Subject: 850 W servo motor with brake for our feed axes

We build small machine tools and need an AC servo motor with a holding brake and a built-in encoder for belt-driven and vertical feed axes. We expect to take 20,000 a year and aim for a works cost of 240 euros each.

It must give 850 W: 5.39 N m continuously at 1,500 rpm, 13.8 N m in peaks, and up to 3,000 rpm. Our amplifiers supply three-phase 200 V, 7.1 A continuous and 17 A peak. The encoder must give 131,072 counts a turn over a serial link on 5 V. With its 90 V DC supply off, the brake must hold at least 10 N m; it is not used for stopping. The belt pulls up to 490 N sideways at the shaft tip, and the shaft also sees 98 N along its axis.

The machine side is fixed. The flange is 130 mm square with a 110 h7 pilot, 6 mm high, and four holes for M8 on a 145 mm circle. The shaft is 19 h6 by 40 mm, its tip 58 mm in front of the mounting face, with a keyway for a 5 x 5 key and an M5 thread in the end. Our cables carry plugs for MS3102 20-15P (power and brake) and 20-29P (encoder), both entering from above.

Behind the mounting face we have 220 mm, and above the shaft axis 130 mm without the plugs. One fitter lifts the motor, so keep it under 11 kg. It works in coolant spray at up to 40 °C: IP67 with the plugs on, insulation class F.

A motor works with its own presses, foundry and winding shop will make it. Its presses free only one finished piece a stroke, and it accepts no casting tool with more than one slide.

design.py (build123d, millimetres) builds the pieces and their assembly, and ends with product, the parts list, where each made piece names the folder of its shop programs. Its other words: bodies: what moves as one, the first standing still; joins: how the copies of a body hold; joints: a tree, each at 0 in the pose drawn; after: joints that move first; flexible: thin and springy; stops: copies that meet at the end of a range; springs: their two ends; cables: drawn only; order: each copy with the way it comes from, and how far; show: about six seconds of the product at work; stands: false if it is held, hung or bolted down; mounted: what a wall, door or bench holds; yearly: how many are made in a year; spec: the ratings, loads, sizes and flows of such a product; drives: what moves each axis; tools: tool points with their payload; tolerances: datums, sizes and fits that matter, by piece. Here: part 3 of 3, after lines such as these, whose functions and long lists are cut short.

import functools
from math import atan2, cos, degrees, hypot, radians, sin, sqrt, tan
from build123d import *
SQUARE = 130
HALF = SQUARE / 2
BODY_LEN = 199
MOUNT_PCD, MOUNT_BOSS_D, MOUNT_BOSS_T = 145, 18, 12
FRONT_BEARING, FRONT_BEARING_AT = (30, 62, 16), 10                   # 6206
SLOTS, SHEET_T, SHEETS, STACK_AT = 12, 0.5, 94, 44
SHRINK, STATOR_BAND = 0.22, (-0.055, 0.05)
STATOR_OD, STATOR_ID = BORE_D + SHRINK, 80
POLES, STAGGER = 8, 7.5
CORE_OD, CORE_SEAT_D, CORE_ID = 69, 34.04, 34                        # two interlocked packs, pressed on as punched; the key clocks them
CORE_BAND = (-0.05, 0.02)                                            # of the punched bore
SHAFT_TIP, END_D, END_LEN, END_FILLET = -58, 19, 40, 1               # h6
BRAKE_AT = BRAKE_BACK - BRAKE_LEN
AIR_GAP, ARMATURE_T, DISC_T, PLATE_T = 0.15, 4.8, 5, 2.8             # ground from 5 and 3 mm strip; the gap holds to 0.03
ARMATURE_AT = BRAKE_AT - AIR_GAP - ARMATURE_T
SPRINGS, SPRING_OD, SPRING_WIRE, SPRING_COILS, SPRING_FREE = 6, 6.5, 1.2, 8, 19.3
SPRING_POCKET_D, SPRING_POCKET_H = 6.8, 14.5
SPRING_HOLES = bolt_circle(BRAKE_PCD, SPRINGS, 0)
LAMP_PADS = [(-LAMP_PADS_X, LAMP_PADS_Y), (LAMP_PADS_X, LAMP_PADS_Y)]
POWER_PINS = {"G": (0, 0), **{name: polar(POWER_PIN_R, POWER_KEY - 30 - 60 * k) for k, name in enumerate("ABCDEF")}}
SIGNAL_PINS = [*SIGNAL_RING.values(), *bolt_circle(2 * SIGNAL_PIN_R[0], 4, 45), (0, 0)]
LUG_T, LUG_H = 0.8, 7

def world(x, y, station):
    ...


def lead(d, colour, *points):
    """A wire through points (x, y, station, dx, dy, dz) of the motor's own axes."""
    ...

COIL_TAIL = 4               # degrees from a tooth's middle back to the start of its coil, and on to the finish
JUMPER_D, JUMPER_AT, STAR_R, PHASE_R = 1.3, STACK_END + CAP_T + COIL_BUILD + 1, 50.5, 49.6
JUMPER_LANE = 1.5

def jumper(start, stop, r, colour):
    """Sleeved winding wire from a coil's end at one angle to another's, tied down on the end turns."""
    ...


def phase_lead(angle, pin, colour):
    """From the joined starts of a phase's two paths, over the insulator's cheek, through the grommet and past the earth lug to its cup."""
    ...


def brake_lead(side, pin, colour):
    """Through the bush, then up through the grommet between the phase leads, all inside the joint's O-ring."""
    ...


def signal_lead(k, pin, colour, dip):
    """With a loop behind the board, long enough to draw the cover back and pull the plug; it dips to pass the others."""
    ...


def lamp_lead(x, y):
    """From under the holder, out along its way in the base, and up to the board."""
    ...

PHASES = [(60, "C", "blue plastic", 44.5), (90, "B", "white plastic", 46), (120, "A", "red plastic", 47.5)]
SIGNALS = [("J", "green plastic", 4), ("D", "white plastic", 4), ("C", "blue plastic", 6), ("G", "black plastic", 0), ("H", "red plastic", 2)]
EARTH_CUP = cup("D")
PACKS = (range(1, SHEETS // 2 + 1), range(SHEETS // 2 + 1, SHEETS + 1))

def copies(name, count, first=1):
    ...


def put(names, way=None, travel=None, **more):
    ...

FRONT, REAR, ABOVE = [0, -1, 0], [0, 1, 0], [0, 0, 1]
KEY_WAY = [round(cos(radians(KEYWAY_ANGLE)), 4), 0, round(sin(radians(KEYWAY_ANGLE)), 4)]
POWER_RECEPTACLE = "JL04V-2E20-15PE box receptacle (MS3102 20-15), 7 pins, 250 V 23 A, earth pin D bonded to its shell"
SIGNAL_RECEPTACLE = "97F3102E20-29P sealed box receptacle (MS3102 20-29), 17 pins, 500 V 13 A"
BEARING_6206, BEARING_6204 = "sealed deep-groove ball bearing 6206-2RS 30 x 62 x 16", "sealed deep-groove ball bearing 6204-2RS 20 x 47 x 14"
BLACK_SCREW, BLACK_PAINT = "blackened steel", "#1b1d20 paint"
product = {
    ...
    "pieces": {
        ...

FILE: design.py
        "Brake body": {"folder": "brake_body", "material": "mild steel S235", "finish": "zinc steel"},
        "Brake armature": {"folder": "brake_armature", "material": "mild steel S235", "finish": "zinc steel"},
        "Brake plate": {"folder": "brake_plate", "material": "mild steel S235", "finish": "zinc steel"},
        "Brake spacer": {"folder": "brake_spacer", "material": "stainless steel 303", "finish": "stainless steel"},
        "Brake spring": {"folder": "brake_spring", "material": "spring steel", "finish": "steel"},
        "Encoder base": {"folder": "encoder_base", "material": "aluminium A380", "finish": "aluminium"},
        "Lamp holder": {"folder": "lamp_holder", "material": "PBT-GF30", "finish": "black plastic"},
        "Encoder hub": {"folder": "encoder_hub", "material": "aluminium 6061-T6", "finish": "aluminium"},
        "Encoder board": {"folder": "encoder_board", "material": "FR4", "finish": "green plastic"},
        "Cover gasket": {"folder": "cover_gasket", "material": "rubber NBR", "finish": "black rubber"},
        "Pedestal gasket": {"folder": "pedestal_gasket", "material": "rubber NBR", "finish": "black rubber"},
        "Lid gasket": {"folder": "lid_gasket", "material": "rubber NBR", "finish": "black rubber"},
        "Coil": {"bought": "enamelled copper winding wire 0.75 mm, class F, 68 turns, varnished", "material": "copper", "finish": "copper", "grams": 39},
        "Brake coil": {"bought": "enamelled copper winding wire 0.17 mm, 4,300 turns, wound and potted as a coil 90 V DC 10 W", "material": "copper", "finish": "copper", "grams": 230},
        "Lead bush": {"bought": "silicone insulating sleeve for a 5 mm hole, 3.2 mm bore", "material": "silicone", "finish": "black rubber", "grams": 0.2},
        "Magnet": {"bought": "NdFeB arc magnet N42SH, nickel plated", "material": "steel", "finish": "nickel", "grams": 16},
        "Magnet wrap": {"bought": "resin-impregnated glass banding tape 0.25 mm", "material": "glass fibre", "finish": "#b9b48a plastic", "grams": 5},
        "Friction disc": {"bought": "holding brake friction disc 89 x 5, ground to 0.02, resin-bonded lining, friction 0.4, toothed bore", "material": "bakelite", "finish": "#35302b plastic", "grams": 38},
        "Front bearing outer": {"bought": BEARING_6206, "material": "bearing steel 100Cr6", "finish": "steel", "grams": 140},
        "Front bearing inner": {"bought": BEARING_6206, "material": "bearing steel 100Cr6", "finish": "steel", "grams": 60},
        "Rear bearing outer": {"bought": BEARING_6204, "material": "bearing steel 100Cr6", "finish": "steel", "grams": 76},
        "Rear bearing inner": {"bought": BEARING_6204, "material": "bearing steel 100Cr6", "finish": "steel", "grams": 32},
        "Wave washer": {"bought": "wave spring washer for a 47 mm bearing, 3 waves, 3 mm free, 150 N", "material": "spring steel", "finish": "blackened steel", "grams": 2, "flexible": True},
        "Oil seal": {"bought": "shaft lip seal 30 x 42 x 4.5 NBR", "material": "rubber NBR", "finish": "black rubber", "grams": 6},
        "Face ring": {"bought": "ORING 100x2.5", "material": "rubber NBR", "finish": "black rubber"},
        "Joint ring": {"bought": "ORING 114x2", "material": "rubber NBR", "finish": "black rubber"},
        "Core key": {"bought": "parallel key DIN 6885 A 6 x 6 x 45", "material": "steel C45", "finish": "steel", "grams": 12},
        "Hub key": {"bought": "parallel key DIN 6885 A 8 x 7 x 18", "material": "steel C45", "finish": "steel", "grams": 7},
        "Bearing snap ring": {"bought": "circlip DIN 471 30 x 1.5", "material": "spring steel", "finish": "blackened steel", "grams": 3.3, "flexible": True},
        "Hub snap ring": {"bought": "circlip DIN 471 25 x 1.2", "material": "spring steel", "finish": "blackened steel", "grams": 1.9, "flexible": True},
        "Code disc": {"bought": "glass encoder code disc 44 x 14.2 x 1, 512 lines with index, pole tracks and centring ring", "material": "glass", "finish": "chrome", "grams": 3.4},
        "Lamp": {"bought": "infrared LED 850 nm 20 mA, TO-46 can with collimating lens and insulated leads", "material": "steel", "finish": "brass", "grams": 0.4},
        "Photodiode array": {"bought": "photodiode array with amplifiers for optical encoders, 3.3 V, 5 x 5", "material": "PC", "finish": "black plastic", "grams": 0.1},
        "Board socket": {"bought": "JST B5B-PH-K header, 5 pins", "material": "PA6", "finish": "white plastic", "grams": 0.3},
        "Harness plug": {"bought": "JST PHR-5 plug with crimp contacts", "material": "PA6", "finish": "white plastic", "grams": 0.3},
        "Power receptacle": {"bought": POWER_RECEPTACLE, "material": "aluminium", "finish": BLACK_PAINT, "grams": 38},
        "Power pin": {"bought": POWER_RECEPTACLE, "material": "brass", "finish": "chrome", "grams": 1.3},
        "Encoder receptacle": {"bought": SIGNAL_RECEPTACLE, "material": "aluminium", "finish": BLACK_PAINT, "grams": 38},
        "Encoder pin": {"bought": SIGNAL_RECEPTACLE, "material": "brass", "finish": "chrome", "grams": 0.5},
        "Receptacle gasket": {"bought": "flange gasket for MS3102 shell size 20, 1 mm NBR", "material": "rubber NBR", "finish": "black rubber", "grams": 1},
        "Earth lug": {"bought": "ring terminal M4 for 2 mm2, bent 90 degrees, protective earth", "material": "copper", "finish": "zinc steel", "grams": 0.8},
        "Earth washer": {"bought": "serrated lock washer DIN 6798 A 4.3", "material": "spring steel", "finish": "zinc steel", "grams": 0.1},
        "Bonding washer": {"bought": "serrated lock washer DIN 6798 A 3.2, protective earth", "material": "spring steel", "finish": "zinc steel", "grams": 0.05},
        "Sealing washer": {"bought": "bonded seal washer 3.1 x 6.4 x 1", "material": "steel", "finish": BLACK_SCREW, "grams": 0.2},
        "Face washer": {"bought": "bonded seal washer M5, 9 x 1", "material": "steel", "finish": BLACK_SCREW, "grams": 0.3},
        "Lead grommet": {"bought": "oval silicone grommet for a 17 x 12 slot", "material": "silicone", "finish": "black rubber", "grams": 0.5},
        "Board dowel": {"bought": "ISO2338 2x8"},
        # every screw goes in with thread-locking compound, which also seals the tapped holes that pass through a wall; not listed
        "Flange screw": {"bought": "ISO4762 M6x20", "finish": BLACK_SCREW},
        "Bracket screw": {"bought": "ISO4762 M6x40", "finish": BLACK_SCREW},
        "Face screw": {"bought": "ISO4762 M5x30", "finish": BLACK_SCREW},
        "Plate screw": {"bought": "ISO4762 M4x20", "finish": BLACK_SCREW},
        "Cover screw": {"bought": "ISO4762 M4x12", "finish": BLACK_SCREW},
        "Centre screw": {"bought": "ISO4762 M4x10"},
        "Pedestal screw": {"bought": "ISO4762 M3x38", "finish": BLACK_SCREW},
        "Brake screw": {"bought": "ISO10642 M4x12"},
        "Lid screw": {"bought": "ISO7045 M3x8", "finish": BLACK_SCREW},
        "Receptacle screw": {"bought": "ISO7045 M3x10", "finish": BLACK_SCREW},
        "Base screw": {"bought": "ISO7045 M3x10"},
        "Board screw": {"bought": "ISO7045 M2.5x6"},
        "Earth screw": {"bought": "ISO7045 M4x6"},
    },
    "bodies": {
        "stator": ["Frame-1"],
        "rotor": ["Shaft-1", *copies("Rotor lamination", SHEETS), *copies("Magnet", 2 * POLES), "Magnet wrap-1", *copies("Balance ring", 2), "Core key-1", "Hub key-1",
                  "Front bearing inner-1", "Rear bearing inner-1", "Bearing snap ring-1", "Hub snap ring-1", "Brake hub-1", "Friction disc-1",
                  "Encoder hub-1", "Code disc-1", "Centre screw-1"],
        "armature": ["Brake armature-1"],
    },
    "joins": [
        *[[f"Stator lamination-{k}", f"Stator lamination-{k + 1}", "weld"] for k in range(1, SHEETS)],
        *[[sheet, "Frame-1", "press"] for sheet in copies("Stator lamination", SHEETS)],
        *[[coil, end, "tie"] for coil in copies("Coil", SLOTS) for end in copies("End insulator", 2)],
        # the varnish bonds liners and wedges to the coils
        *[[f"{paper}-{k}", f"Coil-{k}", "glue"] for paper in ("Slot liner", "Slot wedge") for k in range(1, SLOTS + 1)],
        # the rotor's sheets are interlocked to two packs
        *[[f"Rotor lamination-{k}", f"Rotor lamination-{k + 1}", "press"] for pack in PACKS for k in pack[:-1]],
        *[[f"Magnet-{k + 1}", f"Rotor lamination-{SHEETS // 4 if k < POLES else 3 * SHEETS // 4}", "glue"] for k in range(2 * POLES)],
        ["Magnet wrap-1", "Magnet-1", "glue"],
        *[[sheet, "Shaft-1", "press"] for sheet in copies("Rotor lamination", SHEETS)],
        *[[ring, "Shaft-1", "press"] for ring in (*copies("Balance ring", 2), "Front bearing inner-1", "Rear bearing inner-1", "Brake hub-1")],
        ["Bearing snap ring-1", "Shaft-1", "snap"], ["Hub snap ring-1", "Shaft-1", "snap"],
        ["Oil seal-1", "Front flange-1", "press"],
        ["Face ring-1", "Front flange-1", "press"],          # stretched into its groove
        ["Lead grommet-1", "Frame-1", "press"], ["Lead bush-1", "Brake body-1", "press"], ["Brake coil-1", "Brake body-1", "glue"],
        ["Code disc-1", "Encoder hub-1", "glue"], ["Lamp-1", "Lamp holder-1", "glue"], ["Lamp holder-1", "Encoder base-1", "glue"], ["Label-1", "Frame-1", "glue"],
        *[[dowel, "Encoder base-1", "press"] for dowel in copies("Board dowel", 2)],
        ["Photodiode array-1", "Encoder board-1", "solder"], ["Board socket-1", "Encoder board-1", "solder"],
        ["Harness plug-1", "Board socket-1", "press"],       # pushed in and pulled by hand, held by its friction lock
    ],
    "joints": [
        {"name": "brake", "type": "slide", "on": "stator", "moves": "armature", "at": world(0, 0, ARMATURE_AT), "axis": REAR, "range": [0, AIR_GAP]},
        {"name": "shaft", "type": "hinge", "on": "stator", "moves": "rotor", "at": world(0, 0, FRONT_BEARING_AT + FRONT_BEARING[2] / 2), "axis": FRONT, "after": {"brake": AIR_GAP}},
    ],
    "stops": [{"joint": "brake", "at": 0, "between": ["Brake armature-1", "Friction disc-1"]},
              {"joint": "brake", "at": AIR_GAP, "between": ["Brake armature-1", "Brake body-1"]}],
    "springs": [{"copy": f"Brake spring-{k + 1}", "from": ["stator", world(x, y, BRAKE_AT + SPRING_POCKET_H)], "to": ["armature", world(x, y, BRAKE_AT - AIR_GAP)]}
                for k, (x, y) in enumerate(SPRING_HOLES)],

    # Motor: 136 turns in series a phase and 0.87 mWb a pole, warm, give 0.83 N m/A: 5.39 N m at 7.1 A, 13.8 N m at 17 A, 3,000 rpm at most.
    # A phase has 0.38 ohm cold; the warm winding loses 80 W at rated current.
    # Brake: 495 N of springs on two faces hold 16 N m, and 12.7 N m at the least; the disc is renewed when the gap has worn to 0.25 mm.
    "drives": [{"joint": "shaft", "by": ["Coil-1", "Magnet-1"], "rated": 5.39, "peak": 13.8, "speed": 18000, "brake": True}],
    "tools": [{"on": "Shaft-1", "at": world(0, 0, SHAFT_TIP), "payload_kg": 50}],
    # Rails, all from the amplifier's cabinet:
    #   motor, 3 x 200 V, 7.1 A rated and 17 A peak: power pins A, B, C (23 A each), 2 mm2 leads, two paths of two coils a phase, a star point for each path
    #   protective earth: power pin D, which is bonded to the receptacle's shell; 2 mm2 lead, lug and screw on the frame;
    #     two serrated washers between frame and pedestal bond the pedestal across its gasket
    #   brake, 90 V DC, 0.11 A from the rectifier behind the brake relay: power pins E and F, 0.5 mm2 leads, brake coil
    #   encoder, 5 V, 0.1 A: five 0.2 mm2 leads from pins H (5 V), G (0 V), C and D (data + and -) and J (frame) to the board's plug;
    #     the board drives the lamp and reads the array
    # The cabinet's stop button removes torque and drops the brake relay, so the springs apply the brake.
    # Fuses and the cut-outs for overload and short circuit are in the cabinet and its amplifier.
    "cables": [
        *[phase_lead(angle, pin, colour) for angle, pin, colour, _ in PHASES],
        # all coils are wound the same hand: a phase's lead feeds the starts of its own coil and of the one 90 degrees before it,
        # and the finish of each of these feeds the start of one more
        *[jumper(angle + start, angle + stop, r + lane, colour) for angle, _, colour, r in PHASES
          for start, stop, lane in ((-180 - COIL_TAIL, -90 + COIL_TAIL, JUMPER_LANE), (-90 - COIL_TAIL, -COIL_TAIL, 0), (COIL_TAIL, 90 - COIL_TAIL, 0))],
        # two star points: the finishes of each path's three last coils
        *[jumper(angle, angle + 30, STAR_R, "black plastic") for first in (150 + COIL_TAIL, 240 + COIL_TAIL) for angle in (first, first + 30)],
        lead(2.4, "#7fae2a plastic", (EARTH_CUP[0], HALF + LUG_H, EARTH_CUP[2], 0, 1, 0), (*EARTH_CUP, 0, 1, 0)),
        brake_lead(1, "E", "yellow plastic"), brake_lead(-1, "F", "yellow plastic"),
        *[signal_lead(k, *signal) for k, signal in enumerate(SIGNALS)],
        *[lamp_lead(x, y) for x, y in LAMP_PADS],
    ],
    "order": [
        {"group": "stator pack", "steps": [
            put("Stator lamination-1"), *[put(sheet, REAR, 3) for sheet in copies("Stator lamination", SHEETS - 1, 2)],
            put(copies("Slot liner", SLOTS), REAR, 55), put("End insulator-1", FRONT, 10), put("End insulator-2", REAR, 10),
            put(copies("Coil", SLOTS), in_place="wound"), put(copies("Slot wedge", SLOTS), REAR, 65)]},
        {"group": "end shield", "steps": [
            put("Front flange-1"), put("Oil seal-1", REAR, 30), put("Joint ring-1", REAR, 20)]},
        # the die stacks and interlocks each pack
        *[{"group": name, "steps": [put(f"Rotor lamination-{pack[0]}"), *[put(f"Rotor lamination-{k}", REAR, 3) for k in pack[1:]]]}
          for name, pack in zip(("front core", "rear core"), PACKS)],
        {"group": "rotor pack", "steps": [
            put("Shaft-1"), put("Balance ring-1", REAR, 140), put("Core key-1", KEY_WAY, 10),
            put("@front core", REAR, 130), put("@rear core", REAR, 110),
            put("Balance ring-2", REAR, 90), put(copies("Magnet", POLES), FRONT, 30), put(copies("Magnet", POLES, POLES + 1), REAR, 30),
            put("Magnet wrap-1", in_place="wound"),
            put("Hub key-1", KEY_WAY, 10), put("Brake hub-1", REAR, 75), put("Hub snap ring-1", REAR, 55),
            put(["Rear bearing inner-1", "Rear bearing outer-1"], REAR, 40),
            put("Bearing retainer-1", FRONT, 95), put(["Front bearing inner-1", "Front bearing outer-1"], FRONT, 90), put("Bearing snap ring-1", FRONT, 75),
            put("@end shield", FRONT, 90), put(copies("Face washer", 3), FRONT, 15), put(copies("Face screw", 3), FRONT, 40)]},
        # a toothed mandrel centres the disc while the plate screws are drawn up
        {"group": "brake", "steps": [
            put("Brake body-1"), put("Brake coil-1", FRONT, 25), put("Lead bush-1", FRONT, 10),
            put(copies("Brake spring", SPRINGS), FRONT, 20), put(copies("Brake spacer", 3), FRONT, 15),
            put("Brake armature-1", FRONT, 15), put("Friction disc-1", FRONT, 10), put("Brake plate-1", FRONT, 10), put(copies("Plate screw", 3), FRONT, 25)]},
        {"group": "rear end", "steps": [
            put("Rear bracket-1"), put("Joint ring-2", FRONT, 20), put("@brake", FRONT, 45), put(copies("Brake screw", 4), REAR, 20), put("Wave washer-1", FRONT, 50)]},
        {"group": "lamp base", "steps": [put("Encoder base-1"), put(copies("Board dowel", 2), REAR, 10), put("Lamp holder-1", REAR, 15), put("Lamp-1", REAR, 15)]},
        {"group": "read head", "steps": [put("Encoder board-1"), put("Photodiode array-1", FRONT, 5), put("Board socket-1", REAR, 10)]},
        put("Frame-1"), put("@stator pack", FRONT, 95), put("Lead grommet-1", ABOVE, 12),
        put("@rotor pack", FRONT, 165), put(copies("Flange screw", 4), FRONT, 30),
        # the brake's leads are drawn up through the grommet and fed with 90 V, so the disc floats free;
        # the shaft is rocked as the hub's tapered teeth enter it, and the screws go in only once the joint has closed
        put("@rear end", REAR, 70), put(copies("Bracket screw", 4), REAR, 45),
        put("Earth lug-1", ABOVE, 10), put("Earth washer-1", ABOVE, 10), put("Earth screw-1", ABOVE, 15), put("Pedestal gasket-1", ABOVE, 15),
        put(copies("Bonding washer", 2), ABOVE, 10), put("Power pedestal-1", ABOVE, 20), put("Receptacle gasket-1", ABOVE, 5), put(["Power receptacle-1", *copies("Power pin", len(POWER_PINS))], ABOVE, 25),
        put(copies("Sealing washer", 4), ABOVE, 25), put(copies("Pedestal screw", 4), ABOVE, 60),
        put("Lid gasket-1", ABOVE, 10), put("Brake lid-1", ABOVE, 10), put(copies("Lid screw", 4), ABOVE, 15),
        put("@lamp base", REAR, 25), put(copies("Base screw", 3), REAR, 30), put("Encoder hub-1", REAR, 20), put("Centre screw-1", REAR, 20),
        # centring: the shaft turns in its own bearings under a microscope, the disc is tapped on its wet glue until its ring
        # runs within 0.003 mm of the axis (35 seconds of arc at the track), and the glue is cured there by ultraviolet light
        put("Code disc-1", REAR, 15),
        put("@read head", REAR, 15), put(copies("Board screw", 3), REAR, 15), put("Harness plug-1", REAR, 10),
        put("Cover gasket-1", REAR, 40), put("Encoder cover-1", REAR, 40), put(copies("Cover screw", 4), REAR, 60),
        put("Receptacle gasket-2", ABOVE, 5), put(["Encoder receptacle-1", *copies("Encoder pin", len(SIGNAL_PINS))], ABOVE, 25),
        put(copies("Sealing washer", 4, 5), ABOVE, 25), put(copies("Receptacle screw", 4), ABOVE, 35),
        put("Face ring-1", FRONT, 60), put("Label-1", ABOVE, 5),
    ],
    "show": [{"move": {"brake": AIR_GAP}, "seconds": 0.4}, {"move": {"shaft": 90}, "seconds": 0.7}, {"move": {"shaft": 180}, "seconds": 0.7},
             {"move": {"shaft": 1080}, "seconds": 2, "steady": True}, {"move": {"shaft": 0}, "seconds": 2}, {"move": {"brake": 0}, "seconds": 0.4}],
    # the two punched fits: the stator's rim in the frame, and the rotor's bore on the shaft
    "tolerances": {
        "Stator lamination": {"features": [{"at": [0, -STATOR_OD / 2, SHEET_T / 2], "size": list(STATOR_BAND)}]},
        "Rotor lamination": {"features": [{"at": [-CORE_ID / 2, 0, SHEET_T / 2], "size": list(CORE_BAND)}]},
    },
    "stands": False,
    "mounted": ["Front flange-1"],
    "spec": {
        "size": [BODY_LEN - SHAFT_TIP, SQUARE, 181], "grams": 9600, "volts": 200, "watts": 850, "ip": 67,
        "mates": [["Front flange-1", f"PCD {MOUNT_PCD}"], ["Shaft-1", "M5"]],
        "loads": [{"on": "Shaft-1", "newtons": 490, "way": [0, 0, -1], "at": world(0, 0, SHAFT_TIP)},
                  {"on": "Shaft-1", "newtons": 98, "way": REAR, "at": world(0, 0, SHAFT_TIP)},
                  {"joint": "shaft", "newton_metres": 13.8}],
    },
}
